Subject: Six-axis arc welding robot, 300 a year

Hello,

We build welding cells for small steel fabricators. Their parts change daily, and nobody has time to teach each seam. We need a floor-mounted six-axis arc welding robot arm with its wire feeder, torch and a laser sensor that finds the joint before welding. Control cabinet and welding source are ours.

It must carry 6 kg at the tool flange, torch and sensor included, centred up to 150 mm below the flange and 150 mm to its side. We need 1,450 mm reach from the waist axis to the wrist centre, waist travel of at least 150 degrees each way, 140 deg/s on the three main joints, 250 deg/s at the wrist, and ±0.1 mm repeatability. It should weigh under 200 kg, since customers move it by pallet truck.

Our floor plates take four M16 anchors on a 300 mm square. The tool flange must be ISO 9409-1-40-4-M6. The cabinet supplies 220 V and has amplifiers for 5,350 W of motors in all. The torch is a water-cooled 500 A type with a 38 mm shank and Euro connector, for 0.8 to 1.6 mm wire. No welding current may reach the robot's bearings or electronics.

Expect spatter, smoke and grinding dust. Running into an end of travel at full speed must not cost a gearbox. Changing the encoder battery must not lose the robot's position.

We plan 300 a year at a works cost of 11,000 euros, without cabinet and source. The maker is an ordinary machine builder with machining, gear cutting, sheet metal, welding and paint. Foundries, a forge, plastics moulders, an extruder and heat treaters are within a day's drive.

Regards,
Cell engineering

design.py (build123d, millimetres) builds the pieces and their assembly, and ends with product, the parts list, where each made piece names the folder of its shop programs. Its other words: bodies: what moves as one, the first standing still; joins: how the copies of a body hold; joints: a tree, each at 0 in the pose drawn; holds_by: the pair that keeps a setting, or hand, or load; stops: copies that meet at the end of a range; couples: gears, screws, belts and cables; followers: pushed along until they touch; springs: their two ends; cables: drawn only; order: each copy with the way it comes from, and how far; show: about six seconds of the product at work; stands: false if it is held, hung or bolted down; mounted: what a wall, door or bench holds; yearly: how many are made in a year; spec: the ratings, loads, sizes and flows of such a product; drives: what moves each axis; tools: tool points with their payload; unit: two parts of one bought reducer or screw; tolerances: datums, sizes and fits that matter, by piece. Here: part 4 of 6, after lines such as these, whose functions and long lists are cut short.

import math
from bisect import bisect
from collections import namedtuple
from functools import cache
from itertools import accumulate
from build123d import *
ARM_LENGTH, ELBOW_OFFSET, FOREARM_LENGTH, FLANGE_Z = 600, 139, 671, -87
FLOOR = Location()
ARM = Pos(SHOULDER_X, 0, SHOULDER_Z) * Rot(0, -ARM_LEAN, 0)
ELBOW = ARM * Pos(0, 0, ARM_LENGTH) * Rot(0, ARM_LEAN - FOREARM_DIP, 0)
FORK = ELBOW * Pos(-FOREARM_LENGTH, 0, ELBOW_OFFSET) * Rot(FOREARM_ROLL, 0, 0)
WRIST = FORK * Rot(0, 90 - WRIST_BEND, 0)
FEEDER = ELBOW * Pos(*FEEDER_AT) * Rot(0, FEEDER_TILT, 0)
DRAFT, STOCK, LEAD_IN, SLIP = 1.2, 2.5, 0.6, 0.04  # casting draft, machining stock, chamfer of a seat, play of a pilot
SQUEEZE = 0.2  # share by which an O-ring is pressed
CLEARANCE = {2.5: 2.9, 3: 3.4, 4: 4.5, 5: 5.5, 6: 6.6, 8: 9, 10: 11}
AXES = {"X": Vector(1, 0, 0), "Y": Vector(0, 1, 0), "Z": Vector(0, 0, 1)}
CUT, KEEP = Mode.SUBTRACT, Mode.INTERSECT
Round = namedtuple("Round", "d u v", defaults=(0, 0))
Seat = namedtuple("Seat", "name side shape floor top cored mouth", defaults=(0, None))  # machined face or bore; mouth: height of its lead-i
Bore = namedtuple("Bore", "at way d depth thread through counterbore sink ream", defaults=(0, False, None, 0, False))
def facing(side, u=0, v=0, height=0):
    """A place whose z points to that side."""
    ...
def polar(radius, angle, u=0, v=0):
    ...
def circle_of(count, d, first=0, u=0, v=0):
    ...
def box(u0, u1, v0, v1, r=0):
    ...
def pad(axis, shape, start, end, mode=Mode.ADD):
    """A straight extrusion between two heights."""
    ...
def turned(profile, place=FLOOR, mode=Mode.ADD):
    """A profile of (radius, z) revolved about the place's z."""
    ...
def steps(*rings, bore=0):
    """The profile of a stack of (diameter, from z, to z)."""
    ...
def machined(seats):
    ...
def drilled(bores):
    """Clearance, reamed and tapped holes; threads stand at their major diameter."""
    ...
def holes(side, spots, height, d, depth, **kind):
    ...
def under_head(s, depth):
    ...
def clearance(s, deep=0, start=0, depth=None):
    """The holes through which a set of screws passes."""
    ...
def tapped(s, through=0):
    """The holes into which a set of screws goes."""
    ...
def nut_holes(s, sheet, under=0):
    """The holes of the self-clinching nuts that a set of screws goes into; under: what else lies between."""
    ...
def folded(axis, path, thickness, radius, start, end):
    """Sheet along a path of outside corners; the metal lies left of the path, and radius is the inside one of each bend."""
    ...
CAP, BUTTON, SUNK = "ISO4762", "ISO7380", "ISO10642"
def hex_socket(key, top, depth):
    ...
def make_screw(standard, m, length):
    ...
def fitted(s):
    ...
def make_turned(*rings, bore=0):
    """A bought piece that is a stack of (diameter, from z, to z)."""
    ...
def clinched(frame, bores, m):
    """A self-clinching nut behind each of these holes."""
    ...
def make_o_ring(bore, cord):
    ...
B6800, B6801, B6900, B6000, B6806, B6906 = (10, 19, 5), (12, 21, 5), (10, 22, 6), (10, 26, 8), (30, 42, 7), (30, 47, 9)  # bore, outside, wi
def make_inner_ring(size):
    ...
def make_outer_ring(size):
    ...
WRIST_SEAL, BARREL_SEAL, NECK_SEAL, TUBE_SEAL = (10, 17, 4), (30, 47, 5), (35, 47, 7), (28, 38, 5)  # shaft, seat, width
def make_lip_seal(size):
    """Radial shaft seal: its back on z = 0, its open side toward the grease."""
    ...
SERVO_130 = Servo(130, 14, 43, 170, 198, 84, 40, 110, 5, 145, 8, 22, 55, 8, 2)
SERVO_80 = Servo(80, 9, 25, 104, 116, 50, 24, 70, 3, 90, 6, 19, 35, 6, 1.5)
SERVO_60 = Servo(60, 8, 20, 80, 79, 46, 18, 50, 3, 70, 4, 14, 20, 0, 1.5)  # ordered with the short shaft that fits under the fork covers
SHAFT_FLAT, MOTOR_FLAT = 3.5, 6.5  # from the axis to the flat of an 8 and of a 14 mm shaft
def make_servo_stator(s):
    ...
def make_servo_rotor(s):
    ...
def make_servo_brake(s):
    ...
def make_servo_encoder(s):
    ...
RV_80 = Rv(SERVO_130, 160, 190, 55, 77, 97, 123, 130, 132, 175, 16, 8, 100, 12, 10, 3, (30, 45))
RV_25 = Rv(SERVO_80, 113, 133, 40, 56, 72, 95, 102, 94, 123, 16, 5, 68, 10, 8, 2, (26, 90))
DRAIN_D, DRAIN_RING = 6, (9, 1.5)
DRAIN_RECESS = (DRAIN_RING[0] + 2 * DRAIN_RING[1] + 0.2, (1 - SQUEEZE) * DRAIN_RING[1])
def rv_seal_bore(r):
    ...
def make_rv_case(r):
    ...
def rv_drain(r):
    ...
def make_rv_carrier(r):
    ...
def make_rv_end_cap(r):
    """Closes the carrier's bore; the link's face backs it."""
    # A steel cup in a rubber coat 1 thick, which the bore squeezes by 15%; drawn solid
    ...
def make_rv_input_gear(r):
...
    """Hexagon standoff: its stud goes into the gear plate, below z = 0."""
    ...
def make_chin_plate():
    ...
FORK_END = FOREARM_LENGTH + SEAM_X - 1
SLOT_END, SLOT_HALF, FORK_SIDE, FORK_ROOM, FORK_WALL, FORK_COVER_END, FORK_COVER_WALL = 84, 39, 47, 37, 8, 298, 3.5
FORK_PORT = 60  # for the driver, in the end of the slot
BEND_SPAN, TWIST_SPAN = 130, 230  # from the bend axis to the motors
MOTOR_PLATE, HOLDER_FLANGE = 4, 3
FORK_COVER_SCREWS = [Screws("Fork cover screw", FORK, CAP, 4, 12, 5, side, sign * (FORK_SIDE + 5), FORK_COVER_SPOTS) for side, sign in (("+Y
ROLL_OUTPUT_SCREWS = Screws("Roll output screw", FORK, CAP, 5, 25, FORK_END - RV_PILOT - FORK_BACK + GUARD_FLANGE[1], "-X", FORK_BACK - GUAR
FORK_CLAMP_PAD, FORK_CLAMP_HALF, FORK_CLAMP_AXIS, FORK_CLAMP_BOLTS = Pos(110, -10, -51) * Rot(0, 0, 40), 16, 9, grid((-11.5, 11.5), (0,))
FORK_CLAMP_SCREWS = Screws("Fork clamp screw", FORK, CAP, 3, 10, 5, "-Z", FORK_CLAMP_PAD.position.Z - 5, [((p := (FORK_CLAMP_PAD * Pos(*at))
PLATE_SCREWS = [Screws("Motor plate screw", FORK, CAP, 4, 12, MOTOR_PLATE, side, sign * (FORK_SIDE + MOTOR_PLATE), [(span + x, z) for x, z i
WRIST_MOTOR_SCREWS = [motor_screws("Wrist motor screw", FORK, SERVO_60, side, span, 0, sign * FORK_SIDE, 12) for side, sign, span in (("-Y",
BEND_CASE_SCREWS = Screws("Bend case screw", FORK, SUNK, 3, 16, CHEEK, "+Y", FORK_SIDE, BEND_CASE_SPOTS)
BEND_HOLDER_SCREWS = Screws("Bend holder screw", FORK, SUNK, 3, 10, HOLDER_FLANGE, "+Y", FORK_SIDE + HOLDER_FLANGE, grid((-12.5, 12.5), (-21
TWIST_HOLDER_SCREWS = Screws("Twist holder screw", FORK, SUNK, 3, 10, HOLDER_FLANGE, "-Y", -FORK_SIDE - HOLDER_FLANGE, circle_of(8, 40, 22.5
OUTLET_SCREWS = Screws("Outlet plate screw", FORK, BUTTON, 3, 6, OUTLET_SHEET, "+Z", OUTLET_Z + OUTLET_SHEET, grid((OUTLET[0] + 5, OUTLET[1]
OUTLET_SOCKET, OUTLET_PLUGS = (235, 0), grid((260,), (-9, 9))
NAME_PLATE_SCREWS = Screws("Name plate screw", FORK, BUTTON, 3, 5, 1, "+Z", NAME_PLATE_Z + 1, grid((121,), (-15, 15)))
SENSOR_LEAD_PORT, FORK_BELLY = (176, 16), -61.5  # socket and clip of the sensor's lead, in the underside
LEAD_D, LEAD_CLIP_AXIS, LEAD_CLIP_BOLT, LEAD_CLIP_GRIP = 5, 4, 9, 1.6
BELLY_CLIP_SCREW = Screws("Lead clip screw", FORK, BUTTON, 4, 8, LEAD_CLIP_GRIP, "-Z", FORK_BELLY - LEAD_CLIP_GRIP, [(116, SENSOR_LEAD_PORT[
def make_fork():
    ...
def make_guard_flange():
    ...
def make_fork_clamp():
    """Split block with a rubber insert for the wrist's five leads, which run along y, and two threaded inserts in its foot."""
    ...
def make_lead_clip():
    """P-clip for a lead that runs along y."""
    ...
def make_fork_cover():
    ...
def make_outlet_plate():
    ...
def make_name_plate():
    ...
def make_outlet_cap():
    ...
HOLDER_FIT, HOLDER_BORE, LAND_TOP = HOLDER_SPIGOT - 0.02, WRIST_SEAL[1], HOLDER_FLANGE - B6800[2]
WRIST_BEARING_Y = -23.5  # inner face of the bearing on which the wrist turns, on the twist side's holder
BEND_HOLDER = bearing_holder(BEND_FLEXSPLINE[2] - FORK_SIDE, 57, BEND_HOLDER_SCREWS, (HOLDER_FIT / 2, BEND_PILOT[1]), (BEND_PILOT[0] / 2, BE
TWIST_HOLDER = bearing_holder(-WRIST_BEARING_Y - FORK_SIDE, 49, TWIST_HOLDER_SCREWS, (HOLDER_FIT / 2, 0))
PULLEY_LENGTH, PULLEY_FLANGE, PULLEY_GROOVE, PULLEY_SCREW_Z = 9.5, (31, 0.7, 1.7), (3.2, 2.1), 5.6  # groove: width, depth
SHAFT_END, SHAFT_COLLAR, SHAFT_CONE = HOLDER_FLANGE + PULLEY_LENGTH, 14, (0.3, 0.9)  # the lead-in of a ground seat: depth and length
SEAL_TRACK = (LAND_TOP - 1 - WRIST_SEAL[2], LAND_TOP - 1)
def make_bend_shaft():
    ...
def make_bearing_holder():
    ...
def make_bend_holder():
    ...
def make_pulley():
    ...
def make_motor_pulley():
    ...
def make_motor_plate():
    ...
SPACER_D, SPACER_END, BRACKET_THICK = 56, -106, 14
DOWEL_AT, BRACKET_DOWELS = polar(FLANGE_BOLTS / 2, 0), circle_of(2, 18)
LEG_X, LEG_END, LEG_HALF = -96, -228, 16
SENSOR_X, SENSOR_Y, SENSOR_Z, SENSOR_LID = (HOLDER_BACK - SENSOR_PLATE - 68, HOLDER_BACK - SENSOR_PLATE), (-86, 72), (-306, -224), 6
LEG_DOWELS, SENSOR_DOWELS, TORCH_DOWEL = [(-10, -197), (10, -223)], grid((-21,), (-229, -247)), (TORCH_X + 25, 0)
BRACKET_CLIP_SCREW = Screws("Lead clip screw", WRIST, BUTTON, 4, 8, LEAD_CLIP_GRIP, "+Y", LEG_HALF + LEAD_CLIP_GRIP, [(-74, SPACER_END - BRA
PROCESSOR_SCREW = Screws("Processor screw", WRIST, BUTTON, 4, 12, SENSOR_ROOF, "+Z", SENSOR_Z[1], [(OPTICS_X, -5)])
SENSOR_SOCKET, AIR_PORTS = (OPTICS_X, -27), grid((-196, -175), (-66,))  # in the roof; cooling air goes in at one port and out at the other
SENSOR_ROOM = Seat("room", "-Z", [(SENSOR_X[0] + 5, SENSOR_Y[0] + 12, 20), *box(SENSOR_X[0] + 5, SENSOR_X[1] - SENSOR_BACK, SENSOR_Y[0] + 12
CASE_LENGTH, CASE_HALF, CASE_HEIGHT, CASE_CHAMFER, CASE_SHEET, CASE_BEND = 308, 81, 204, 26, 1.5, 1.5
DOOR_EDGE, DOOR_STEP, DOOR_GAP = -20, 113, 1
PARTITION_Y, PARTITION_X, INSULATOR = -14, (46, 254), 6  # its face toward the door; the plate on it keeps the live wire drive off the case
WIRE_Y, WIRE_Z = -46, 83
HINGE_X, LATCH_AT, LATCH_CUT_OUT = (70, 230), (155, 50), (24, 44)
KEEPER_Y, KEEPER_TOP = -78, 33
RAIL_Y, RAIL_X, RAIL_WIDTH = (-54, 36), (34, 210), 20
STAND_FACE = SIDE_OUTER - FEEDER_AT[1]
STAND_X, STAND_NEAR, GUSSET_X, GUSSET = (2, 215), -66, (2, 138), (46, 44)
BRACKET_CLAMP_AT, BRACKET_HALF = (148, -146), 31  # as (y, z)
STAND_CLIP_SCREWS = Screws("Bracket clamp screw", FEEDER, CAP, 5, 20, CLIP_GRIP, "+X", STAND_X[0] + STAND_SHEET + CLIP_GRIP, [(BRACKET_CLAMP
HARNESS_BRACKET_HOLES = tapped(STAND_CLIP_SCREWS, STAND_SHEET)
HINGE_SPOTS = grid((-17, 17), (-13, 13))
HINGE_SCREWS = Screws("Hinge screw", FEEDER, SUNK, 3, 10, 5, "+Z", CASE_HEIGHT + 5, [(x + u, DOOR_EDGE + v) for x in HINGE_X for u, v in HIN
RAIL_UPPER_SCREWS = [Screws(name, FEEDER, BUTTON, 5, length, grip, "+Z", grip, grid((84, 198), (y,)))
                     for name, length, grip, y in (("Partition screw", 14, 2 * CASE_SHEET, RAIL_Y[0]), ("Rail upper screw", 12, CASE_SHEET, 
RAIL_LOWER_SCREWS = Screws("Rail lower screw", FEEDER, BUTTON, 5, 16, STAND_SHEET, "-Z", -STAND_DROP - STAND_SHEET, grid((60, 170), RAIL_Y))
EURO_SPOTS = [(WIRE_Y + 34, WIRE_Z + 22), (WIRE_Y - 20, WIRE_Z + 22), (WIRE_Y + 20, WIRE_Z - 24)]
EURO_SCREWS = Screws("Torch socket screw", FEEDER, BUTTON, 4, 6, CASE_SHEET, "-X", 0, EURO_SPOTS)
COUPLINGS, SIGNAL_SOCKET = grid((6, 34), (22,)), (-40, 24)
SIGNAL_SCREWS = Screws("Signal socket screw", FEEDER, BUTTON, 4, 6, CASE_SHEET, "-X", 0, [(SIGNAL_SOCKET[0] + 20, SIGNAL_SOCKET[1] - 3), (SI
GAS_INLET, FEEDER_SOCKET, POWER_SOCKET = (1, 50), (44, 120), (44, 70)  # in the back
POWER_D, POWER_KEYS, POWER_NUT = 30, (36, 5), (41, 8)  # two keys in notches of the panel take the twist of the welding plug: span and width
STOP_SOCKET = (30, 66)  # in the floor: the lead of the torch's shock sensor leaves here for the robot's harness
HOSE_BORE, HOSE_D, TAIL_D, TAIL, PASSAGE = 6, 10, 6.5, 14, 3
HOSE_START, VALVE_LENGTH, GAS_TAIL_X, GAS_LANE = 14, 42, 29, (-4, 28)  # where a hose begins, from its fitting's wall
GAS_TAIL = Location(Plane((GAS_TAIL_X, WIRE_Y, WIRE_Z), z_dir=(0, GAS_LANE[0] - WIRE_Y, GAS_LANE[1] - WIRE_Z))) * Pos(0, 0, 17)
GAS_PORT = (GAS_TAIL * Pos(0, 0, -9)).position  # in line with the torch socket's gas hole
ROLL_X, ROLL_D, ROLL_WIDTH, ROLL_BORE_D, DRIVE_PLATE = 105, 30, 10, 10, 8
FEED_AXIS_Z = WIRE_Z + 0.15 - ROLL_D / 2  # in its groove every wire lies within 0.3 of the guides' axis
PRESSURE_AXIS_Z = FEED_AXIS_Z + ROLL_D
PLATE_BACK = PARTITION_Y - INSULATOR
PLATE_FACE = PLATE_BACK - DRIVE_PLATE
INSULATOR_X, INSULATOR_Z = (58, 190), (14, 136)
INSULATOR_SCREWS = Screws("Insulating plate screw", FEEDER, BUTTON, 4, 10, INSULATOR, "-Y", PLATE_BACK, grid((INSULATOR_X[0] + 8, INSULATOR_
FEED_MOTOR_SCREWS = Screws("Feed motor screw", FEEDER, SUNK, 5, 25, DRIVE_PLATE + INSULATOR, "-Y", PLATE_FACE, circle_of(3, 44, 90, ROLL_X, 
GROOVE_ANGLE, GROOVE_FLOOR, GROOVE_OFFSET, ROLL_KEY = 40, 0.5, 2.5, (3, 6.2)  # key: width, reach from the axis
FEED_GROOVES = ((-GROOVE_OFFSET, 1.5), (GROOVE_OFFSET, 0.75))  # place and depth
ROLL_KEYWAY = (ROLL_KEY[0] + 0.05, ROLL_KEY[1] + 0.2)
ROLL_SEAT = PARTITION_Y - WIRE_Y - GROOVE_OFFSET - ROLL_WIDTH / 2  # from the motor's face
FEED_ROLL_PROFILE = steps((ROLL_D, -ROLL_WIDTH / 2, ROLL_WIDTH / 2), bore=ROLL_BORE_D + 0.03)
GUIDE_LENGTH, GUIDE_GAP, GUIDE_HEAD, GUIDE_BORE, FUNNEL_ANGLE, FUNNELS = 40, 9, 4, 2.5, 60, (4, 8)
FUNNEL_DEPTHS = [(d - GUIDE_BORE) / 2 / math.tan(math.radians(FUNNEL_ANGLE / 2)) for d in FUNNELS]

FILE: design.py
GUIDE_PROFILE = [(FUNNELS[0] / 2, 0), (2.4, 0), (3.015, 4), (3.015, GUIDE_LENGTH - GUIDE_HEAD), (4.8, GUIDE_LENGTH - GUIDE_HEAD), (4.8, GUIDE_LENGTH), (FUNNELS[1] / 2, GUIDE_LENGTH),
                 (GUIDE_BORE / 2, GUIDE_LENGTH - FUNNEL_DEPTHS[1]), (GUIDE_BORE / 2, FUNNEL_DEPTHS[0])]
POST_FAR, POST_WIDTH, POST_Z, POST_END = GUIDE_GAP + GUIDE_LENGTH - GUIDE_HEAD, 18, (66, 90), WIRE_Y - 11
# The front post reaches forward over the stem of the torch socket, and a set screw locks this in it: the drive plate takes the pull of the hose pack, and keeps socket and guide in line.
STEM_D, STEM_POST, STEM_SCREW_X = 10, 44, 50
GUIDE_POSTS = [box(*span, *POST_Z, 2) for span in ((STEM_POST, ROLL_X - POST_FAR + POST_WIDTH), (ROLL_X + POST_FAR - POST_WIDTH, ROLL_X + POST_FAR))]
STEM_SEAT = Seat("seat of the torch socket", "-X", Round(STEM_D, WIRE_Y, WIRE_Z), ROLL_X - POST_FAR, STEM_POST, 0, STEM_POST)
STEM_SCREW = Bore(Vector(STEM_SCREW_X, POST_END, WIRE_Z), AXES["Y"], 6, 8, 8, True)
# The tensioner swings back off the lever's forked end with a finger's pull and keeps its setting; the lever then lifts until its heel lies on the post.
# The spring's 72 N give 200 N between the rolls. A ramp on the lever's end lifts the cup as it swings back on, also with the thickest wire under the roll.
LEVER_Y, LEVER_Z, LEVER_PIVOT, LEVER_END, LEVER_OPEN = (PLATE_FACE - 11.9, PLATE_FACE - 0.1), (92, 112), (74, 102), 171, 40
LEVER_RAMP = (8, 4.5)  # length and drop
PIVOT_THREAD = 11  # ISO 7379, 8 x 12; it ends in a hole of the insulating plate
TENSION_PIVOT, TENSION_Y, TENSION_OPEN, TENSION_PAD = (160, 76), sum(LEVER_Y) / 2, 45, PLATE_FACE - 2
TENSION_STOP = polar(5.5, -TENSION_OPEN, *polar(16, 90 - TENSION_OPEN, *TENSION_PIVOT))
EYE_D, EYE_THICK, EYE_BOLT, CUP_TAIL, CUP_DROP, CUP_THICK = 12, 6, (5, 75), 7, 1, 3  # DIN 444; the free cup drops onto the eye
CUP_SEAT = LEVER_Z[1] - TENSION_PIVOT[1]  # along the bolt
CUP_PROFILE = [(2.6, EYE_D / 2 + CUP_DROP), (CUP_TAIL / 2, EYE_D / 2 + CUP_DROP), (CUP_TAIL / 2, CUP_SEAT), (6, CUP_SEAT), (8, CUP_SEAT + 1.5), (8, CUP_SEAT + CUP_THICK), (2.6, CUP_SEAT + CUP_THICK)]
SPRING_D, SPRING_WIRE, SPRING_LENGTH, SPRING_FREE = 10, 1.6, 21.5, 26
SPRING_FOOT = CUP_SEAT + CUP_THICK
PRESSURE_AXLE = Bore(Vector(ROLL_X, LEVER_Y[0], PRESSURE_AXIS_Z), AXES["Y"], 6, LEVER_Y[1] - LEVER_Y[0], LEVER_Y[1] - LEVER_Y[0], True)
HEEL = [LEVER_PIVOT[0] - (LEVER_PIVOT[1] - POST_Z[1] - (LEVER_PIVOT[1] - z) * math.cos(math.radians(LEVER_OPEN))) / math.sin(math.radians(LEVER_OPEN)) for z in (LEVER_Z[0], LEVER_Z[0] + 6)]
LEVER_PLAN = [(HEEL[0], LEVER_Z[0], 6), (LEVER_END, LEVER_Z[0], 2), (LEVER_END, LEVER_Z[1] - LEVER_RAMP[1], 1), (LEVER_END - LEVER_RAMP[0], LEVER_Z[1], 2), (138, LEVER_Z[1], 5.5), (142, 128, 2), (134, 128, 3), (122, LEVER_Z[1], 8), (HEEL[1], LEVER_Z[1], 6), (HEEL[1], LEVER_Z[0] + 6, 2)]  # with a finger tab
LEVER_FORK = CUP_TAIL + 0.4
LEVER_SLOT = Seat("slot", "+Z", box(TENSION_PIVOT[0] - LEVER_FORK / 2, LEVER_END + 8, TENSION_Y - LEVER_FORK / 2, TENSION_Y + LEVER_FORK / 2, 3.2), LEVER_Z[0] - 0.5, LEVER_Z[1])
LEVER_HOLES = [*holes("-Y", [LEVER_PIVOT], LEVER_Y[0], 8, LEVER_Y[1] - LEVER_Y[0], through=True, ream=True), PRESSURE_AXLE]
DRIVE_PLATE_PLAN = [(INSULATOR_X[0], 44, 5), (182, 44, 5), (182, 98, 5), (120, 116, 20), (INSULATOR_X[0], 116, 5), (STEM_POST - 1, POST_Z[1] + 3, 5), (STEM_POST - 1, POST_Z[0] - 3, 5)]
TENSION_PAD_PLAN = box(ROLL_X + POST_FAR - POST_WIDTH, TENSION_PIVOT[0] + 6, *POST_Z, 2)
DRIVE_PLATE_HOLES = [*clearance(FEED_MOTOR_SCREWS, depth=DRIVE_PLATE), *holes("-Y", [LEVER_PIVOT], PLATE_FACE, 6, DRIVE_PLATE, thread=DRIVE_PLATE, through=True), *holes("-Y", [(ROLL_X, FEED_AXIS_Z)], PLATE_FACE, 16, DRIVE_PLATE, through=True),
                     *holes("-Y", [TENSION_PIVOT], TENSION_PAD, 4, PLATE_BACK - TENSION_PAD, thread=PLATE_BACK - TENSION_PAD, through=True), *holes("-Y", [TENSION_STOP], PLATE_FACE, 4, DRIVE_PLATE, through=True, ream=True),
                     *(b for side, x in (("-X", -POST_FAR), ("+X", POST_FAR)) for b in holes(side, [(WIRE_Y, WIRE_Z)], ROLL_X + x, 6, POST_WIDTH, through=True, ream=True)), STEM_SCREW]
DOOR_HOLES, ROOF_HOLES = nut_holes(HINGE_SCREWS, CASE_SHEET)[::2], nut_holes(HINGE_SCREWS, CASE_SHEET, CASE_SHEET)[1::2]  # the hinges' screws also hold the partition's top
PARTITION_HOLES = ROOF_HOLES + nut_holes(INSULATOR_SCREWS, CASE_SHEET)
INSULATOR_HOLES = clearance(INSULATOR_SCREWS) + clearance(FEED_MOTOR_SCREWS, start=DRIVE_PLATE) + [b for d, at in ((16, (ROLL_X, FEED_AXIS_Z)), (CLEARANCE[6], LEVER_PIVOT)) for b in holes("-Y", [at], PLATE_BACK, d, INSULATOR, through=True)]
RAIL_HOLES = [b._replace(at=b.at - Vector(0, RAIL_Y[0], 0)) for s in (RAIL_UPPER_SCREWS[0], RAIL_LOWER_SCREWS) for b in tapped(s, STAND_DROP) if b.at.Y == RAIL_Y[0]]


@cache
def make_feeder_shell():
    top = CASE_HEIGHT - CASE_CHAMFER
    with BuildPart() as shell:
        folded("X", [(3 - CASE_HALF, 0), (CASE_HALF, 0), (CASE_HALF, top), (CASE_HALF - CASE_CHAMFER, CASE_HEIGHT), (DOOR_EDGE, CASE_HEIGHT)], CASE_SHEET, CASE_BEND, CASE_SHEET, CASE_LENGTH - CASE_SHEET)
        drilled(clearance(HINGE_SCREWS, start=HINGE_SCREWS.grip, depth=CASE_SHEET)[1::2] + clearance(RAIL_UPPER_SCREWS[0], start=CASE_SHEET) + clearance(RAIL_UPPER_SCREWS[1])
                + holes("-Z", [STOP_SOCKET], 0, 12, CASE_SHEET, through=True))
    return shell.part


def feeder_end(x, openings):
    near = CASE_SHEET + DOOR_GAP - CASE_HALF
    with BuildPart() as end:
        pad("X", [(near, 0), (CASE_HALF, 0, 3), (CASE_HALF, CASE_HEIGHT - CASE_CHAMFER, 3), (CASE_HALF - CASE_CHAMFER, CASE_HEIGHT, 3), (DOOR_EDGE, CASE_HEIGHT), (DOOR_EDGE, DOOR_STEP, 1), (near, DOOR_STEP, 1)], x, x + CASE_SHEET)
        for d, spots in openings:
            drilled(holes("-X", spots, x, d, CASE_SHEET, through=True))
    return end.part


def make_feeder_front():
    return feeder_end(0, [(40.4, [(WIRE_Y, WIRE_Z)]), (CLEARANCE[4], EURO_SPOTS + SIGNAL_SCREWS.spots), (12, COUPLINGS), (22.4, [SIGNAL_SOCKET])])


def make_feeder_back():
    (y, z), (span, width) = POWER_SOCKET, POWER_KEYS
    with BuildPart() as back:
        add(feeder_end(CASE_LENGTH - CASE_SHEET, [(12, COUPLINGS + [GAS_INLET, (WIRE_Y, WIRE_Z)]), (16, [FEEDER_SOCKET]), (POWER_D, [POWER_SOCKET])]))
        pad("X", box(y - width / 2 - 0.1, y + width / 2 + 0.1, z - span / 2 - 0.3, z + span / 2 + 0.3), CASE_LENGTH - CASE_SHEET, CASE_LENGTH, CUT)
    return back.part


@cache
def make_feeder_partition():
    with BuildPart() as partition:
        back, top = PARTITION_Y + CASE_SHEET, CASE_HEIGHT - 2 * CASE_SHEET
        folded("X", [(KEEPER_Y, KEEPER_TOP), (KEEPER_Y, CASE_SHEET), (back, CASE_SHEET), (back, top), (back + 14, top)], CASE_SHEET, CASE_BEND, *PARTITION_X)
        pad("Y", box(ROLL_X - 39, ROLL_X + 39, FEED_AXIS_Z - 37, FEED_AXIS_Z + 49, 16), PARTITION_Y, back, CUT)  # 5 clear of the motor
        drilled(clearance(RAIL_UPPER_SCREWS[0], depth=CASE_SHEET) + PARTITION_HOLES)
    return partition.part


@cache
def make_insulating_plate():
    with BuildPart() as plate:
        pad("Y", box(*INSULATOR_X, *INSULATOR_Z), PLATE_BACK, PARTITION_Y)
        drilled(INSULATOR_HOLES)
    return plate.part


@cache
def make_feeder_door():
    top, edge, low = CASE_HEIGHT - CASE_CHAMFER, DOOR_EDGE - DOOR_GAP, DOOR_STEP + DOOR_GAP
    inside = CASE_SHEET + CASE_BEND
    wing = [(inside - CASE_HALF, low), (edge, low, 1), (edge, CASE_HEIGHT - 0.5, 1), (CASE_CHAMFER - CASE_HALF + 0.5, CASE_HEIGHT - 0.5), (inside - CASE_HALF, top + 2)]
    with BuildPart() as door:
        folded("X", [(edge, CASE_HEIGHT), (CASE_CHAMFER - CASE_HALF, CASE_HEIGHT), (-CASE_HALF, top), (-CASE_HALF, 0)], CASE_SHEET, CASE_BEND, inside, CASE_LENGTH - inside)
        pad("Y", box(0, CASE_LENGTH, 0, low - 3), -CASE_HALF, CASE_SHEET - CASE_HALF)
        folded("Z", [(0, inside + 2 - CASE_HALF), (0, -CASE_HALF), (CASE_LENGTH, -CASE_HALF), (CASE_LENGTH, inside + 2 - CASE_HALF)], CASE_SHEET, CASE_BEND, low, top - 2)
        for x in (0, CASE_LENGTH - CASE_SHEET):
            pad("X", wing, x, x + CASE_SHEET)
        pad("Y", box(LATCH_AT[0] - LATCH_CUT_OUT[0] / 2, LATCH_AT[0] + LATCH_CUT_OUT[0] / 2, LATCH_AT[1] - LATCH_CUT_OUT[1] / 2, LATCH_AT[1] + LATCH_CUT_OUT[1] / 2, 2), -CASE_HALF, 5 - CASE_HALF, CUT)
        drilled(DOOR_HOLES)
    return door.part


@cache
def make_feeder_stand():
    top, low = -STAND_DROP, min(z for _, z in STAND_BOLTS) - 14
    with BuildPart() as stand:
        folded("X", [(STAND_FACE + STAND_SHEET, low), (STAND_FACE + STAND_SHEET, top), (STAND_NEAR, top)], STAND_SHEET, STAND_SHEET, *STAND_X)
        pad("Y", [(STAND_X[1] + 1, top - 16), (STAND_X[1], top - 16), (GUSSET_X[1] + 12, top - 60, 20), (GUSSET_X[1] - 8, low), (STAND_X[1] + 1, low)], STAND_FACE, STAND_FACE + STAND_SHEET, CUT)
        drilled(clearance(RAIL_LOWER_SCREWS) + holes("+Y", STAND_BOLTS, STAND_FACE + STAND_SHEET, CLEARANCE[8], STAND_SHEET, through=True))
    return stand.part


@cache
def make_stand_gusset():
    y, z = STAND_FACE, -STAND_DROP - STAND_SHEET
    with BuildPart() as gusset:
        pad("X", [(y - 6, z), (y - GUSSET[0], z), (y - GUSSET[0], z - 4), (y - 4, z - GUSSET[1]), (y, z - GUSSET[1]), (y, z - 6)], 0, STAND_SHEET)
    return gusset.part


@cache
def make_harness_bracket():
    y, z = BRACKET_CLAMP_AT
    with BuildPart() as bracket:
        pad("X", [(STAND_FACE + STAND_SHEET, z - 8), (y - 30, z - BRACKET_HALF, 20), (y + 9, z - BRACKET_HALF, 6), (y + 9, z + BRACKET_HALF, 6), (STAND_FACE + STAND_SHEET, z + BRACKET_HALF)], STAND_X[0], STAND_X[0] + STAND_SHEET)
        drilled(HARNESS_BRACKET_HOLES)
    return bracket.part


@cache
def make_insulating_rail():
    with BuildPart() as rail:
        pad("Z", box(*RAIL_X, -RAIL_WIDTH / 2, RAIL_WIDTH / 2), -STAND_DROP, 0)
        drilled(RAIL_HOLES)
    return rail.part


@cache
def make_drive_plate():
    with BuildPart() as plate:
        pad("Y", DRIVE_PLATE_PLAN, PLATE_FACE, PLATE_BACK)
        pad("Y", TENSION_PAD_PLAN, TENSION_PAD, PLATE_FACE)
        for post in GUIDE_POSTS:
            pad("Y", post, POST_END, PLATE_FACE)
        machined([STEM_SEAT])
        drilled(DRIVE_PLATE_HOLES)
    return plate.part


@cache
def make_pressure_lever():
    with BuildPart() as lever:
        pad("Y", LEVER_PLAN, *LEVER_Y)
        machined([LEVER_SLOT])
        drilled(LEVER_HOLES)
    return lever.part


@cache
def make_feed_roll():
    with BuildPart() as roll:
        turned(FEED_ROLL_PROFILE)
        for z, depth in FEED_GROOVES:
            mouth = GROOVE_FLOOR / 2 + depth * math.tan(math.radians(GROOVE_ANGLE / 2))
            turned([(ROLL_D / 2, z - mouth), (ROLL_D / 2, z + mouth), (ROLL_D / 2 - depth, z + GROOVE_FLOOR / 2), (ROLL_D / 2 - depth, z - GROOVE_FLOOR / 2)], mode=CUT)
        pad("Z", box(0, ROLL_KEYWAY[1], -ROLL_KEYWAY[0] / 2, ROLL_KEYWAY[0] / 2), -ROLL_WIDTH / 2, ROLL_WIDTH / 2, CUT)
    return roll.part


@cache
def make_wire_guide():
    with BuildPart() as guide:
        turned(GUIDE_PROFILE)
    return guide.part


@cache
def make_pressure_cup():
    with BuildPart() as cup:
        turned(CUP_PROFILE)
    return cup.part


@cache
def make_eye_bolt():
    with BuildPart() as bolt:
        pad("Y", Round(EYE_D), -EYE_THICK / 2, EYE_THICK / 2)
        pad("Z", Round(EYE_BOLT[0]), 0, EYE_BOLT[1])
        pad("Y", Round(EYE_BOLT[0] + 0.02), -EYE_THICK / 2, EYE_THICK / 2, CUT)
    return bolt.part


@cache
def make_shoulder_screw(m, thread, d, length, head):
    """Its shoulder stands on z = 0; head: diameter and height."""
    with BuildPart() as screw:
        turned(steps((m, -thread, 0), (d - SLIP, 0, length), (head[0], length, length + head[1])))
        hex_socket(d / 2, length + head[1], 0.6 * head[1])
    return screw.part


def make_pressure_spring():
    with BuildPart() as spring:
        turned(steps((SPRING_D, 0, SPRING_LENGTH), bore=SPRING_D - 2 * SPRING_WIRE))
    return spring.part


FEED_MOTOR_HOLES, FEED_SHAFT_END = holes("+Z", circle_of(3, 44, 90), 0, 5, 15, thread=12), ROLL_SEAT + ROLL_WIDTH - 0.5
FEED_SHAFT_HOLE = holes("+Z", [(0, 0)], FEED_SHAFT_END, 5, 14, thread=12)


@cache
def make_feed_motor():
    """Worm gearmotor: its mounting face on z = 0, the shaft toward +z."""
    with BuildPart() as motor:
        pad("Z", box(-34, 34, -32, 44, 14), -42, 0)
        pad("X", Round(60, 22, -36), 34, 140)
        turned(steps((10.06, -38, -20), (14.06, -20, 0)), mode=CUT)
        pad("Z", Round(40), -30.1, -11.9, CUT)
        drilled(FEED_MOTOR_HOLES)
    return motor.part


@cache
def make_feed_shaft():
    with BuildPart() as output:
        turned(steps((10, -37, -30), (38, -30, -12), (14, -12, ROLL_SEAT), (ROLL_BORE_D, ROLL_SEAT, FEED_SHAFT_END)))
        pad("Z", box(3.5, ROLL_KEY[1], -ROLL_KEY[0] / 2, ROLL_KEY[0] / 2), ROLL_SEAT + 0.5, FEED_SHAFT_END - 1)
        drilled(FEED_SHAFT_HOLE)
    return output.part


@cache
def make_torch_socket():
    """Euro torch socket with its insulating flange; -x points out of the case."""
    end = GUIDE_GAP + GUIDE_LENGTH - ROLL_X  # its tube meets the guide with a funnel
    with BuildPart() as socket:
        turned([(1, end + 9), (3.5, end), ((STEM_D - SLIP) / 2, end), ((STEM_D - SLIP) / 2, -34), (13, -34), (13, -CASE_SHEET), (20, -CASE_SHEET), (20, 5), (16, 5), (16, -1), (11, -1), (11, 3), (4, 3), (4, -12), (1, -12)], facing("-X", WIRE_Y, WIRE_Z))
        pad("X", box(WIRE_Y - 27, WIRE_Y + 41, WIRE_Z - 30, WIRE_Z + 28, 6), CASE_SHEET, CASE_SHEET + 6)
        pad("X", Round(8, WIRE_Y, WIRE_Z), 0, 12, CUT)
        turned(steps((TAIL_D, -6, TAIL - 2)), GAS_TAIL)
        turned(steps((PASSAGE, -10, TAIL - 2)), GAS_TAIL, CUT)
        pad("X", Round(PASSAGE + 0.5, GAS_PORT.Y, GAS_PORT.Z), -4, GAS_TAIL_X + 2, CUT)
        drilled(tapped(EURO_SCREWS, 6))
    return socket.part


@cache
def make_signal_socket():
    with BuildPart() as socket:
        turned([(0, -20), (9, -20), (9, -CASE_SHEET), (11, -CASE_SHEET), (11, 2), (8, 2), (8, -4), (0, -4)], facing("-X", *SIGNAL_SOCKET))
        pad("X", box(SIGNAL_SOCKET[0] - 14, SIGNAL_SOCKET[0] + 28, SIGNAL_SOCKET[1] - 14, SIGNAL_SOCKET[1] + 27, 4), CASE_SHEET, CASE_SHEET + 6)
        drilled(tapped(SIGNAL_SCREWS, 6))
    return socket.part


def make_coupling():
    """Bulkhead quick coupling with a plug in it: the panel's outer face on z = 0."""
    return make_turned((TAIL_D, -12 - TAIL, -12), (12, -12, 0), (16, 0, 5), (20, 5, 26), (9, 26, 32), (5, 32, 46), bore=PASSAGE)


def make_water_fitting():
    return make_turned((TAIL_D, -12 - TAIL, -12), (12, -12, 0), (17, 0, 4), (12, 4, 12), bore=PASSAGE)


def make_water_hose():
    return make_turned((HOSE_D, HOSE_START, CASE_LENGTH - HOSE_START), bore=HOSE_BORE)


def make_gas_hose():
    start = Vector(CASE_LENGTH - VALVE_LENGTH - 2, *GAS_INLET)
    with BuildPart() as hose:
        with BuildLine() as path:
            FilletPolyline(start, start - Vector(36, 0, 0), (196, *GAS_LANE), (GAS_TAIL_X, *GAS_LANE), GAS_TAIL.position, radius=25)
        with BuildSketch(Plane(start, z_dir=(-1, 0, 0))):
            Circle(HOSE_D / 2)
            Circle(HOSE_BORE / 2, mode=CUT)
        sweep(path=path.wire())
    return hose.part


def make_ear_clamp():
    """The hose's end on z = 0."""
    return make_turned((HOSE_D + 0.8, 3, 9), bore=HOSE_D - 0.4)


def make_bulkhead(d):
    return make_turned((d - 4, -20, -12), (d, -12, 0), (d + 5, 0, 4), (d, 4, 12), bore=3)


def make_bulkhead_nut(d):
    with BuildPart() as nut:
        pad("Z", [polar(d / 2 + 3.5, 60 * k) for k in range(6)], -CASE_SHEET - 4, -CASE_SHEET)
        pad("Z", Round(d), -10, 0, CUT)
    return nut.part


def make_welding_socket():
    span, width = POWER_KEYS
    with BuildPart() as socket:
        turned(steps((POWER_D - 4, -20, -12), (POWER_D, -12, 0), (span + 6, 0, 4), (POWER_D, 4, 12)))
        pad("Z", box(-width / 2, width / 2, -span / 2, span / 2), 0.1 - CASE_SHEET, 0)
        pad("Z", Round(13), -8, 12, CUT)
    return socket.part


def make_welding_socket_nut():
    with BuildPart() as nut:
        with BuildSketch(Plane.XY.offset(-CASE_SHEET)):
            RegularPolygon(POWER_NUT[0] / 2, 6, major_radius=False)
            Circle(POWER_D / 2, mode=CUT)
        extrude(amount=-POWER_NUT[1])
    return nut.part


@cache
def make_gas_inlet():
    """Hose tail on a bent pipe, which screws into the gas valve and passes beside the water's plugs."""
    with BuildPart() as inlet:
        turned(steps((12, -12, 0), (17, 0, 6), bore=5))
        with BuildLine() as path:
            FilletPolyline((0, 0, 6), (0, 0, 22), (-34, -64, 28), (-56, -72, 37), radius=12)
        with BuildSketch(Plane.XY.offset(6)):
            Circle(4.5)
            Circle(2.5, mode=CUT)
        sweep(path=path.wire())
    return inlet.part


@cache
def make_gas_valve():
    """Solenoid valve, drawn open."""
    with BuildPart() as valve:
        pad("Z", box(-12, 12, -12, 12, 2), -VALVE_LENGTH, -CASE_SHEET)
        pad("Z", Round(TAIL_D), -VALVE_LENGTH - TAIL, -VALVE_LENGTH)
        pad("Y", Round(24, 0, -22), 12, 46)
        pad("Z", Round(12), -14, 0, CUT)
        pad("Z", Round(PASSAGE), -VALVE_LENGTH - TAIL, 0, CUT)
    return valve.part


HINGE_PIN_Z, LATCH_TRAVEL = 5, 5


@cache
def make_hinge_leaf(side):
    """side: 1 for the leaf on the case, which carries the pin, -1 for the leaf on the door."""
    with BuildPart() as leaf:
        pad("Z", box(-25, 25, side * 4.8, side * 18, 2), 0, HINGE_PIN_Z)
        for start, end in ((-23, -9), (9, 23)) if side > 0 else ((-8.95, 8.95),):
            pad("X", Round(9, 0, HINGE_PIN_Z), start, end)
            pad("X", box(0, side * 6, 1, HINGE_PIN_Z), start, end)
        pad("X", Round(4.03 - 0.03 * side, 0, HINGE_PIN_Z), -10, 10, Mode.ADD if side > 0 else CUT)
        drilled(holes("+Z", [(u, v) for u, v in HINGE_SPOTS if v * side > 0], HINGE_PIN_Z, CLEARANCE[3], HINGE_PIN_Z, through=True, sink=6.8))
    return leaf.part


@cache
def make_latch_body():
    """Flush slam latch that snaps into the door: the door's outer face on z = 0, y up."""
    w, h = LATCH_CUT_OUT
    with BuildPart() as latch:
        pad("Z", box(-w / 2 - 4, w / 2 + 4, -h / 2 - 3, h / 2 + 3, 3), 0, 2)
        pad("Z", box(-w / 2, w / 2, -h / 2, h / 2, 2), -2, 0)
        pad("Z", box(-w / 2, w / 2, -15, 18, 2), -16, 0)
        for side in (-1, 1):
            pad("Y", [(side * w / 2, -CASE_SHEET), (side * (w / 2 + 0.5), -CASE_SHEET), (side * w / 2, -8)], -8, 8)
            pad("Z", box(side * (w / 2 - 2.2), side * (w / 2 - 1.2), -12, 12), -16, -0.5, CUT)
        pad("Z", box(-8.05, 8.05, -10, 10 + LATCH_TRAVEL, 1), -12.05, 2, CUT)
        pad("Y", box(-6.05, 6.05, -11.05, -4.65), -h / 2, -9, CUT)
    return latch.part


@cache
def make_latch_bolt():
    tip = KEEPER_TOP - LATCH_AT[1] - LATCH_TRAVEL + 1
    with BuildPart() as bolt:
        pad("Z", box(-8, 8, -10, 10, 1), -12, 1)
        pad("Z", box(-6.5, 6.5, -8, 6, 1.5), -4, 1, CUT)
        pad("X", [(-10, -4.7), (tip, -4.7), (tip, -5.5), (tip + 5, -11), (-10, -11)], -6, 6)
    return bolt.part


# ================================================================ places
WAIST_MOTOR, SHOULDER_MOTOR = WAIST, SHOULDER
ELBOW_MOTOR = ELBOW * ELBOW_DRIVE
ROLL_AXIS = ELBOW * ROLL
ROLL_OUTPUT_PLACE = FORK * facing("-X", 0, 0, FORK_END + 1)
ROLL_MOTOR_PLACE = ELBOW * ROLL_MOTOR * Rot(0, 0, -90)
ROLL_MESH = math.degrees(math.atan2(*reversed(tuple((ROLL.inverse() * ROLL_MOTOR).position)[:2])))  # from the wheel toward the pinion
WHEEL_PLACE, PINION_PLACE = ROLL_AXIS * Rot(0, 0, ROLL_MESH), ELBOW * ROLL_MOTOR * Rot(0, 0, ROLL_MESH + 180 + 180 / PINION_TEETH)
BEND_SIDE, TWIST_SIDE = FORK * facing("+Y", 0, 0, FORK_SIDE), FORK * facing("-Y", 0, 0, -FORK_SIDE)
BEND_MOTOR, TWIST_MOTOR = BEND_SIDE * Pos(BEND_SPAN, 0, 0), TWIST_SIDE * Pos(TWIST_SPAN, 0, 0)
CROSS_PLACE = WRIST * facing("-Y", 0, 0, -FORK_SIDE) * Rot(0, 0, -90)
TWIST_PLACE = WRIST * Rot(0, 0, -90 + 180 / MITRE_TEETH)
MITRES = (CROSS_PLACE * Pos(0, 0, -FORK_SIDE), TWIST_PLACE * Rot(180, 0, 0))
MOTOR_PULLEYS = [place * Pos(0, 0, SHAFT_END + 1) * Rot(180, 0, 0) for place in (BEND_MOTOR, TWIST_MOTOR)]  # flange outward; that of the other pulley lies inward
PULLEYS = [place * Pos(0, 0, HOLDER_FLANGE) for place in (BEND_SIDE, CROSS_PLACE)]
BELT_PLANE = Pos(0, 0, HOLDER_FLANGE + PULLEY_FLANGE[2] + 0.5)
SMALL_MOTORS, SMALL_ROTORS = (ROLL_MOTOR_PLACE, BEND_MOTOR, TWIST_MOTOR * Rot(0, 0, 180)), (PINION_PLACE, BEND_MOTOR, TWIST_MOTOR)  # the wrist motors' plugs face each other
BIG_DRIVES = (WAIST_MOTOR, SHOULDER_MOTOR)

BIG_CARRIERS = (facing("-Z", 0, 0, WAIST_FACE), ARM * facing("+Y", 0, 0, SHOULDER_FACE))
ELBOW_CARRIER = ARM * facing("+Y", 0, ARM_LENGTH, ELBOW_FACE)
DRAIN_SEALS = [place * Pos(*rv_drain(r), r.output - DRAIN_RECESS[1] / 2) for place, r in zip((*BIG_CARRIERS, ELBOW_CARRIER), (RV_80, RV_80, RV_25))]
DRAIN_PIPE = Location(Plane(PIPE_HOLE.at, z_dir=-PIPE_HOLE.way))
LOOP_CLAMPS = {side: [Rot(0, 0, side * LOOP_ANGLE) * Pos(LOOP_R, 0, z) * Rot(turn, 0, 0) for z, turn in ((DRUM_FLOOR, 0), (RIB_END, 180))] for side in HARNESS}
ELBOW_CLAMP, FORK_CLAMP = ELBOW * facing("+X", 0, ELBOW_OFFSET, ELBOW_CLAMP_X), FORK * FORK_CLAMP_PAD
INNER_BEARINGS = [side * Pos(0, 0, holder.land - B6801[2]) for side, holder in ((BEND_SIDE, BEND_HOLDER), (TWIST_SIDE, TWIST_HOLDER))]
OUTER_BEARINGS = [side * Pos(0, 0, LAND_TOP) for side in (BEND_SIDE, TWIST_SIDE)]
TUBE_BEARING, WRIST_BEARING = ROLL_AXIS * Pos(0, 0, TUBE_STEP), WRIST * facing("-Y", 0, 0, WRIST_BEARING_Y)
FEED_MOTOR = FEEDER * facing("-Y", ROLL_X, FEED_AXIS_Z, PARTITION_Y)
FEED_ROLL = FEEDER * facing("+Y", ROLL_X, FEED_AXIS_Z, WIRE_Y + GROOVE_OFFSET)
PRESSURE_ROLL = FEEDER * facing("-Y", ROLL_X, PRESSURE_AXIS_Z, LEVER_Y[0])
LEVER_PLACE, LATCH = FEEDER * facing("-Y", *LEVER_PIVOT, PLATE_FACE), FEEDER * facing("-Y", *LATCH_AT, -CASE_HALF)
GUIDES = (FEEDER * facing("-X", WIRE_Y, WIRE_Z, ROLL_X - GUIDE_GAP), FEEDER * facing("+X", WIRE_Y, WIRE_Z, ROLL_X + GUIDE_GAP))
TENSIONER = FEEDER * Pos(TENSION_PIVOT[0], TENSION_Y, TENSION_PIVOT[1])
FRONT_FITTINGS = [FEEDER * facing("-X", *at, 0) for at in COUPLINGS]
BACK_FITTINGS = [FEEDER * facing("+X", *at, CASE_LENGTH) for at in (*COUPLINGS, (WIRE_Y, WIRE_Z))]
CONTROL_PLACE, POWER_PLACE, GAS_PLACE = (FEEDER * facing("+X", *at, CASE_LENGTH) for at in (FEEDER_SOCKET, POWER_SOCKET, GAS_INLET))
STOP_PLACE = FEEDER * facing("-Z", *STOP_SOCKET, 0)
HOSE_ENDS = [*(FEEDER * facing(side, *at, x) for at in COUPLINGS for side, x in (("+X", HOSE_START), ("-X", CASE_LENGTH - HOSE_START))),
             FEEDER * facing("-X", *GAS_INLET, CASE_LENGTH - VALVE_LENGTH - 2), FEEDER * GAS_TAIL]
BATTERY_PLACE = facing("-X", *BATTERY_AT, HATCH_FACE)
GRIPS = {side: facing("+X", side * GRIP_Y, GRIP_Z, DUCT_END) for side in HARNESS}
GROMMETS = {side: facing("+X", side * NOTCH_Y, DECK + NOTCH_HEIGHT / 2, COVER_FRONT) for side in HARNESS}
STOPS = [frame * facing(*stop[:4]) for frame, stop in ((FLOOR, WAIST_STOP), (FLOOR, SHOULDER_STOP), (ELBOW, ELBOW_STOP))]
ELBOW_GROMMET, HARNESS_SOCKET = ELBOW * facing("+Y", TRUNK_PORT.u, TRUNK_PORT.v, SIDE_OUTER), ELBOW * facing("-Y", *HARNESS_SOCKET_AT, SIDE_INNER)
BRACKET_CLAMP = FEEDER * facing("+X", *BRACKET_CLAMP_AT, STAND_X[0] + STAND_SHEET) * Rot(0, 0, -90)
HARNESS_CLAMPS = [*(ARM * facing("+Y", 0, z, ARM_FAR) for _, z in CLIP_SCREWS.spots[:2]), BRACKET_CLAMP]
LEAD_CLIPS = [s.frame * facing(s.side, *s.spots[0], under_head(s, s.grip)) * Rot(0, 0, turn) * Pos(-LEAD_CLIP_BOLT, 0, 0) for s, turn in ((BELLY_CLIP_SCREW, 90), (BRACKET_CLIP_SCREW, 180))]
SENSOR_SOCKETS = (WRIST * Pos(*SENSOR_SOCKET, SENSOR_Z[1]), FORK * facing("-Z", *SENSOR_LEAD_PORT, FORK_BELLY))
PROCESSOR = WRIST * Pos(*PROCESSOR_SCREW.spots[0], SENSOR_ROOM.floor)
TOOL_DOWELS = [WRIST * Pos(*at, face - DOWEL_LENGTH / 2) for at, face in ((DOWEL_AT, FLANGE_Z), *((at, SPACER_END) for at in BRACKET_DOWELS))]
HOLDER_DOWELS = [WRIST * facing("+X", *at, LEG_X - DOWEL_LENGTH / 2) for at in LEG_DOWELS]
END_SCREWS = (FORK * facing("-Y", 0, 0, BEND_GENERATOR[0]), WRIST * facing("-Z", 0, 0, TWIST_GENERATOR[0]))


def set_screw(place, radius, z, length):
    """Where to put a set screw along the place's x so that its tip lies at that radius."""
    return place * facing("+X", 0, z, radius + length)


def plug(frame, bore, depth):
    return frame * Location(Plane(bore.at + bore.way * depth, z_dir=-bore.way))


def seal_place(drive, r):
    return drive * Pos(0, 0, (r.back + r.flange) / 2)


def motor_seal(drive, s):
    return drive * Pos(0, 0, (1 - SQUEEZE) * s.cord / 2) * make_o_ring(s.spigot, s.cord)


if __name__ == "__main__":
    assembly = Compound(children=[
        FLOOR * make_base(),  # Base-1
        FLOOR * make_box_hood(),  # Box hood-1
        FLOOR * make_box_front(),  # Box front-1
        FLOOR * make_box_lid(),  # Box lid-1
        FLOOR * make_service_hatch(),  # Service hatch-1
        *clinched(FLOOR, BOX_FRONT_HOLES + BOX_HOOD_HOLES + BOX_LID_HOLES, 4),  # Box nut
        *fitted(HATCH_SCREWS),  # Hatch screw
        GRIPS[-1] * make_cable_grip(-1),  # Motor lead grip-1
        GRIPS[1] * make_cable_grip(1),  # Trunk grip-1
        *fitted(BOX_SCREWS),  # Connector box screw
        *fitted(LID_SCREWS),  # Box lid screw
        facing("+X", *SOCKET_SPOTS[0], HATCH_FACE) * make_socket(),  # Base socket-1
        facing("+X", *SOCKET_SPOTS[1], HATCH_FACE) * make_socket(),  # Encoder socket-1
        *fitted(SOCKET_SCREWS),  # Socket screw
        *[facing("-X", *at, HATCH_FACE + BOX_SHEET) * make_turned((4.2, 0, BOARD_GAP + BOX_SHEET), bore=3) for at in BOARD_SPOTS],  # Board standoff
        BOARD * make_battery_board(),  # Battery board-1
        *fitted(BOARD_SCREWS),  # Board screw
        BATTERY_PLACE * make_battery_clip(),  # Pack clip-1
        BATTERY_PLACE * make_battery(),  # Battery-1
        *fitted(BATTERY_SCREWS),  # Battery screw
        facing("+X", *EARTH_SCREW.spots[0], DUCT_END + BOX_SHEET) * make_turned((10, 0, 1), bore=5.3),  # Earth lug-1
        *fitted(EARTH_SCREW),  # Earth screw
        FLOOR * make_lead_shelf(),  # Lead shelf-1
        *fitted(LEAD_SHELF_SCREWS),  # Lead shelf screw
        *clinched(FLOOR, BOX_TOP_HOLES, 4),  # Hood nut
        *fitted(BOX_TOP_SCREW),  # Box top screw
        plug(FLOOR, DRUM_PLUG, 1) * make_screw("ISO4026", 8, 8),  # Drum plug-1
        DRAIN_PIPE * make_drain_pipe(),  # Drain pipe-1
        *[place * make_screw("ISO4026", 8, 8) for place in (DRAIN_PIPE * Pos(0, 0, PIPE_LENGTH), *(plug(ARM, bore, 0) for bore in HUB_DRAINS))],  # Drain plug
        *[place * make_o_ring(*DRAIN_RING) for place in DRAIN_SEALS],  # Drain seal
        *[place * make_loop_clamp(-1) for place in LOOP_CLAMPS[-1]],  # Motor lead clamp
        *[place * make_loop_clamp(1) for place in LOOP_CLAMPS[1]],  # Trunk clamp
        *[screw for s in (FLOOR_CLAMP_SCREWS, RIB_CLAMP_SCREWS) for screw in fitted(s)],  # Loop clamp screw
        STOPS[0] * make_stop_pin(),  # Stop pin-1
        *[place * make_heavy_stop_pin() for place in STOPS[1:]],  # Heavy stop pin
        STOPS[0] * make_buffer(WAIST_STOP),  # Stop buffer-1
        STOPS[1] * make_buffer(SHOULDER_STOP),  # Shoulder buffer-1
        STOPS[2] * make_buffer(ELBOW_STOP),  # Elbow buffer-1
        *[place * make_rv_case(RV_80) for place in BIG_DRIVES],  # RV 80 case
        *[place * make_rv_carrier(RV_80) for place in BIG_CARRIERS],  # RV 80 carrier
        *[place * make_rv_end_cap(RV_80) for place in BIG_CARRIERS],  # RV 80 end cap
        *[motor_seal(place, SERVO_130) for place in BIG_DRIVES],  # Servo 130 seal
        *[place * make_rv_input_gear(RV_80) for place in BIG_DRIVES],  # RV 80 input gear
        *[seal_place(place, RV_80) * make_o_ring(rv_seal_bore(RV_80), RV_80.cord) for place in BIG_DRIVES],  # RV 80 seal
        *[place * make_servo_stator(SERVO_130) for place in BIG_DRIVES],  # Servo 130 stator
        *[place * make_servo_rotor(SERVO_130) for place in BIG_DRIVES],  # Servo 130 rotor
        *[place * make_servo_brake(SERVO_130) for place in BIG_DRIVES],  # Servo 130 brake
        *[place * make_servo_encoder(SERVO_130) for place in BIG_DRIVES],  # Servo 130 encoder
        *[place * Pos(0, 0, s.shaft_length + 16) * make_screw(CAP, 6, 30) for place, s in ((WAIST_MOTOR, SERVO_130), (SHOULDER_MOTOR, SERVO_130), (ELBOW_MOTOR, SERVO_80))],  # Input gear screw
        *fitted(WAIST_OUTPUT_SCREWS),  # Waist output screw
        *fitted(WAIST_CASE_SCREWS),  # Waist case screw
        *fitted(WAIST_MOTOR_SCREWS),  # Waist motor screw
        FLOOR * make_turret(),  # Turret-1
        *[plug(FLOOR, bore, 0) * make_screw("ISO4026", 8, 8) for bore in GREASE_PORTS],  # Grease plug
        Pos(0, 0, DECK) * make_edge_guard(),  # Edge guard-1
        FLOOR * make_turret_cover(),  # Turret cover-1
        GROMMETS[-1] * make_deck_grommet(-1),  # Motor lead grommet-1
        GROMMETS[1] * make_deck_grommet(1),  # Trunk grommet-1
        *fitted(COVER_SCREWS),  # Turret cover screw
        *fitted(TAIL_SCREWS),  # Cover tail screw
        *fitted(SHOULDER_CASE_SCREWS),  # Shoulder case screw
        *fitted(SHOULDER_MOTOR_SCREWS),  # Shoulder motor screw
        ARM * make_lower_arm(),  # Lower arm-1
        *fitted(SHOULDER_HUB.screws),  # Shoulder output screw
        *fitted(ELBOW_HUB.screws),  # Elbow output screw
        ARM * make_shoulder_cap(),  # Shoulder cap-1
        ARM * make_elbow_cap(),  # Elbow cap-1
        *fitted(SHOULDER_HUB.cap_screws),  # Shoulder cap screw
        *fitted(ELBOW_HUB.cap_screws),  # Elbow cap screw
        *[place * make_harness_clamp() for place in HARNESS_CLAMPS],  # Harness clamp
        *fitted(CLIP_SCREWS),  # Harness clamp screw
        *fitted(STAND_CLIP_SCREWS),  # Bracket clamp screw
        ELBOW * ELBOW_DRIVE * make_rv_case(RV_25),  # RV 25 case-1
        ELBOW_CARRIER * make_rv_carrier(RV_25),  # RV 25 carrier-1
        ELBOW_MOTOR * make_rv_end_cap(RV_25),  # RV 25 end cap-1
        motor_seal(ELBOW_MOTOR, SERVO_80),  # Servo 80 seal-1
        ELBOW_MOTOR * make_rv_input_gear(RV_25),  # RV 25 input gear-1
        seal_place(ELBOW_MOTOR, RV_25) * make_o_ring(rv_seal_bore(RV_25), RV_25.cord),  # RV 25 seal-1
        ELBOW_MOTOR * make_servo_stator(SERVO_80),  # Servo 80 stator-1
        ELBOW_MOTOR * make_servo_rotor(SERVO_80),  # Servo 80 rotor-1
        ELBOW_MOTOR * make_servo_brake(SERVO_80),  # Servo 80 brake-1
        ELBOW_MOTOR * make_servo_encoder(SERVO_80),  # Servo 80 encoder-1
        *fitted(ELBOW_CASE_SCREWS),  # Elbow case screw
        *fitted(ELBOW_MOTOR_SCREWS),  # Elbow motor screw
        ELBOW * make_elbow_housing(),  # Elbow housing-1
        plug(ELBOW, NECK_PLUG, 0) * make_screw("ISO4026", 6, 6),  # Neck plug-1
        *[plug(ELBOW, bore, 0) * make_screw("ISO4026", 6, 6) for bore in CUP_PLUGS],  # Elbow plug
        ELBOW * make_elbow_cover(),  # Elbow cover-1
        *fitted(HOOD_SCREWS),  # Elbow cover screw
        *fitted(HOOD_SIDE_SCREW),  # Elbow cover side screw
        *fitted(HOOD_TOP_SCREW),  # Elbow cover top screw
        ELBOW_GROMMET * make_elbow_grommet(),  # Elbow grommet-1
        HARNESS_SOCKET * make_harness_socket(),  # Harness socket-1
        *fitted(HARNESS_SCREWS),  # Harness socket screw
        ELBOW * CHIN * make_chin_plate(),  # Chin plate-1
        *fitted(CHIN_SCREWS),  # Chin plate screw
        *[ELBOW * CHIN * Pos(*at, CHIN_SCREWS.grip) * make_turned((CHIN_CAP_M, -CHIN_CAP_M, 0), (28, 0, 6)) for at in CHIN_CAPS],  # Chin cap
        *[place * make_servo_stator(SERVO_60) for place in SMALL_MOTORS],  # Servo 60 stator
        *[place * make_servo_rotor(SERVO_60) for place in SMALL_ROTORS],  # Servo 60 rotor
        *[place * make_servo_brake(SERVO_60) for place in SMALL_MOTORS],  # Servo 60 brake
        *[place * make_servo_encoder(SERVO_60) for place in SMALL_MOTORS],  # Servo 60 encoder
        *fitted(ROLL_MOTOR_SCREWS),  # Roll motor screw
        motor_seal(ROLL_MOTOR_PLACE, SERVO_60),  # Servo 60 seal-1
        ELBOW * facing("+X", 0, ELBOW_OFFSET, WALL_BACK - NECK_SEAL[2]) * make_lip_seal(NECK_SEAL),  # Neck seal-1
        *[plug(ELBOW, bore, 0) * make_screw("ISO4026", 6, 6) for bore in GEAR_PLUGS],  # Gear case plug
        ELBOW * make_gear_plate(),  # Gear plate-1
        ELBOW * facing("+X", 0, ELBOW_OFFSET, GEAR_BOSS_END) * make_guard_bush(),  # Guard bush-1
        ELBOW * facing("-X", 0, ELBOW_OFFSET, TUBE_SEAL_BACK) * make_lip_seal(TUBE_SEAL),  # Tube seal-1
        ELBOW_CLAMP * make_lead_clamp(),  # Lead clamp-1
        *[ELBOW_CLAMP * Pos(*at, -LEAD_SPACER) * make_lead_spacer() for at in LEAD_CLAMP_BOLTS],  # Elbow clamp spacer

        FORK_CLAMP * make_fork_clamp(),  # Fork clamp-1
        *fitted(ELBOW_CLAMP_SCREWS),  # Elbow clamp screw
        *fitted(FORK_CLAMP_SCREWS),  # Fork clamp screw
        *fitted(GEAR_PLATE_SCREWS),  # Gear plate screw
        *[ELBOW * facing("+X", *at, GEAR_FACE - 8) * make_turned((5, 0, 16)) for at in GEAR_DOWELS],  # Gear plate dowel
        PINION_PLACE * make_roll_pinion(),  # Roll pinion-1
        WHEEL_PLACE * make_roll_wheel(),  # Roll wheel-1
        WHEEL_PLACE * make_wheel_key(),  # Wheel key-1
        WHEEL_PLACE * make_roll_tube(),  # Roll tube-1
        set_screw(WHEEL_PLACE, ROLL_TAIL[0] / 2 - 1, TUBE_SCREW_Z, 8) * make_screw("ISO4026", 6, 8),  # Tube set screw-1
        *[set_screw(*place, 5) * make_screw("ISO4026", 4, 5) for place in ((PINION_PLACE, MOTOR_FLAT, PINION_SCREW_Z), *((m, SHAFT_FLAT, MITRE_SCREW_Z) for m in MITRES))],  # Gear set screw
        TUBE_BEARING * make_inner_ring(B6806),  # Bearing 6806 inner-1
        TUBE_BEARING * make_outer_ring(B6806),  # Bearing 6806 outer-1
        ROLL_AXIS * make_roll_case(),  # Roll reducer case-1
        ROLL_OUTPUT_PLACE * make_roll_output(),  # Roll reducer output-1
        WHEEL_PLACE * make_roll_generator(),  # Roll wave generator-1
        *fitted(ROLL_CASE_SCREWS),  # Roll case screw
        *fitted(ROLL_OUTPUT_SCREWS),  # Roll output screw
        ROLL_OUTPUT_PLACE * make_guard_tube(),  # Guard tube-1
        ROLL_OUTPUT_PLACE * make_guard_flange(),  # Guard flange-1
        FORK * make_fork(),  # Fork-1
        FORK * facing("-X", 0, 0, SLOT_END) * make_turned((FORK_PORT + 4, -9, -7), (FORK_PORT + 2, -7, 0), (FORK_PORT + 5, 0, 1.5)),  # Fork cap-1
        *[place * make_lead_clip() for place in LEAD_CLIPS],  # Lead clip
        *[screw for s in (BELLY_CLIP_SCREW, BRACKET_CLIP_SCREW) for screw in fitted(s)],  # Lead clip screw
        *[FORK * Rot(turn, 0, 0) * make_fork_cover() for turn in (0, 180)],  # Fork cover
        *[screw for s in FORK_COVER_SCREWS for screw in fitted(s)],  # Fork cover screw
        FORK * make_outlet_plate(),  # Outlet plate-1
        *fitted(OUTLET_SCREWS),  # Outlet plate screw
        FORK * Pos(*OUTLET_SOCKET, OUTLET_SCREWS.head) * make_outlet_cap(),  # Outlet cap-1
        *[FORK * Pos(*at, OUTLET_SCREWS.head) * make_turned((10.4, -5, 0), (13, 0, 1)) for at in OUTLET_PLUGS],  # Outlet plug
        FORK * make_name_plate(),  # Name plate-1
        *fitted(NAME_PLATE_SCREWS),  # Name plate screw
        *[place * make_motor_plate() for place in (BEND_MOTOR, TWIST_MOTOR)],  # Motor plate
        *[screw for s in PLATE_SCREWS for screw in fitted(s)],  # Motor plate screw
        *[screw for s in WRIST_MOTOR_SCREWS for screw in fitted(s)],  # Wrist motor screw
        *[place * make_pulley() for place in PULLEYS],  # Pulley
        *[set_screw(place, SHAFT_FLAT, PULLEY_SCREW_Z, 8) * make_screw("ISO4026", 3, 8) for place in PULLEYS],  # Pulley set screw
        *[place * make_motor_pulley() for place in MOTOR_PULLEYS],  # Motor pulley
        *[set_screw(place, MOTOR_FLAT, PULLEY_SCREW_Z, 5) * make_screw("ISO4026", 3, 5) for place in MOTOR_PULLEYS],  # Motor pulley screw
        BEND_SIDE * BELT_PLANE * make_belt(BEND_SPAN),  # Bend belt-1
        TWIST_SIDE * BELT_PLANE * make_belt(TWIST_SPAN),  # Twist belt-1
        BEND_SIDE * make_bend_holder(),  # Bend holder-1
        TWIST_SIDE * make_bearing_holder(),  # Bearing holder-1
        *fitted(BEND_CASE_SCREWS),  # Bend case screw
        *fitted(BEND_HOLDER_SCREWS),  # Bend holder screw
        *fitted(TWIST_HOLDER_SCREWS),  # Twist holder screw
        *[place * make_inner_ring(B6801) for place in INNER_BEARINGS],  # Bearing 6801 inner
        *[place * make_outer_ring(B6801) for place in INNER_BEARINGS],  # Bearing 6801 outer
        *[place * make_inner_ring(B6800) for place in OUTER_BEARINGS],  # Bearing 6800 inner
        *[place * make_outer_ring(B6800) for place in OUTER_BEARINGS],  # Bearing 6800 outer
        *[side * facing("-Z", 0, 0, SEAL_TRACK[1]) * make_lip_seal(WRIST_SEAL) for side in (BEND_SIDE, TWIST_SIDE)],  # Wrist seal
        *[place * make_washer_screw(END_SCREW, END_WASHER) for place in END_SCREWS],  # Generator screw
        BEND_SIDE * make_bend_shaft(),  # Bend shaft-1
        FORK * facing("+Y") * make_bend_case(),  # Bend reducer case-1
        WRIST * facing("+Y") * make_bend_output(),  # Bend reducer output-1
        FORK * facing("+Y") * make_bend_generator(),  # Bend wave generator-1
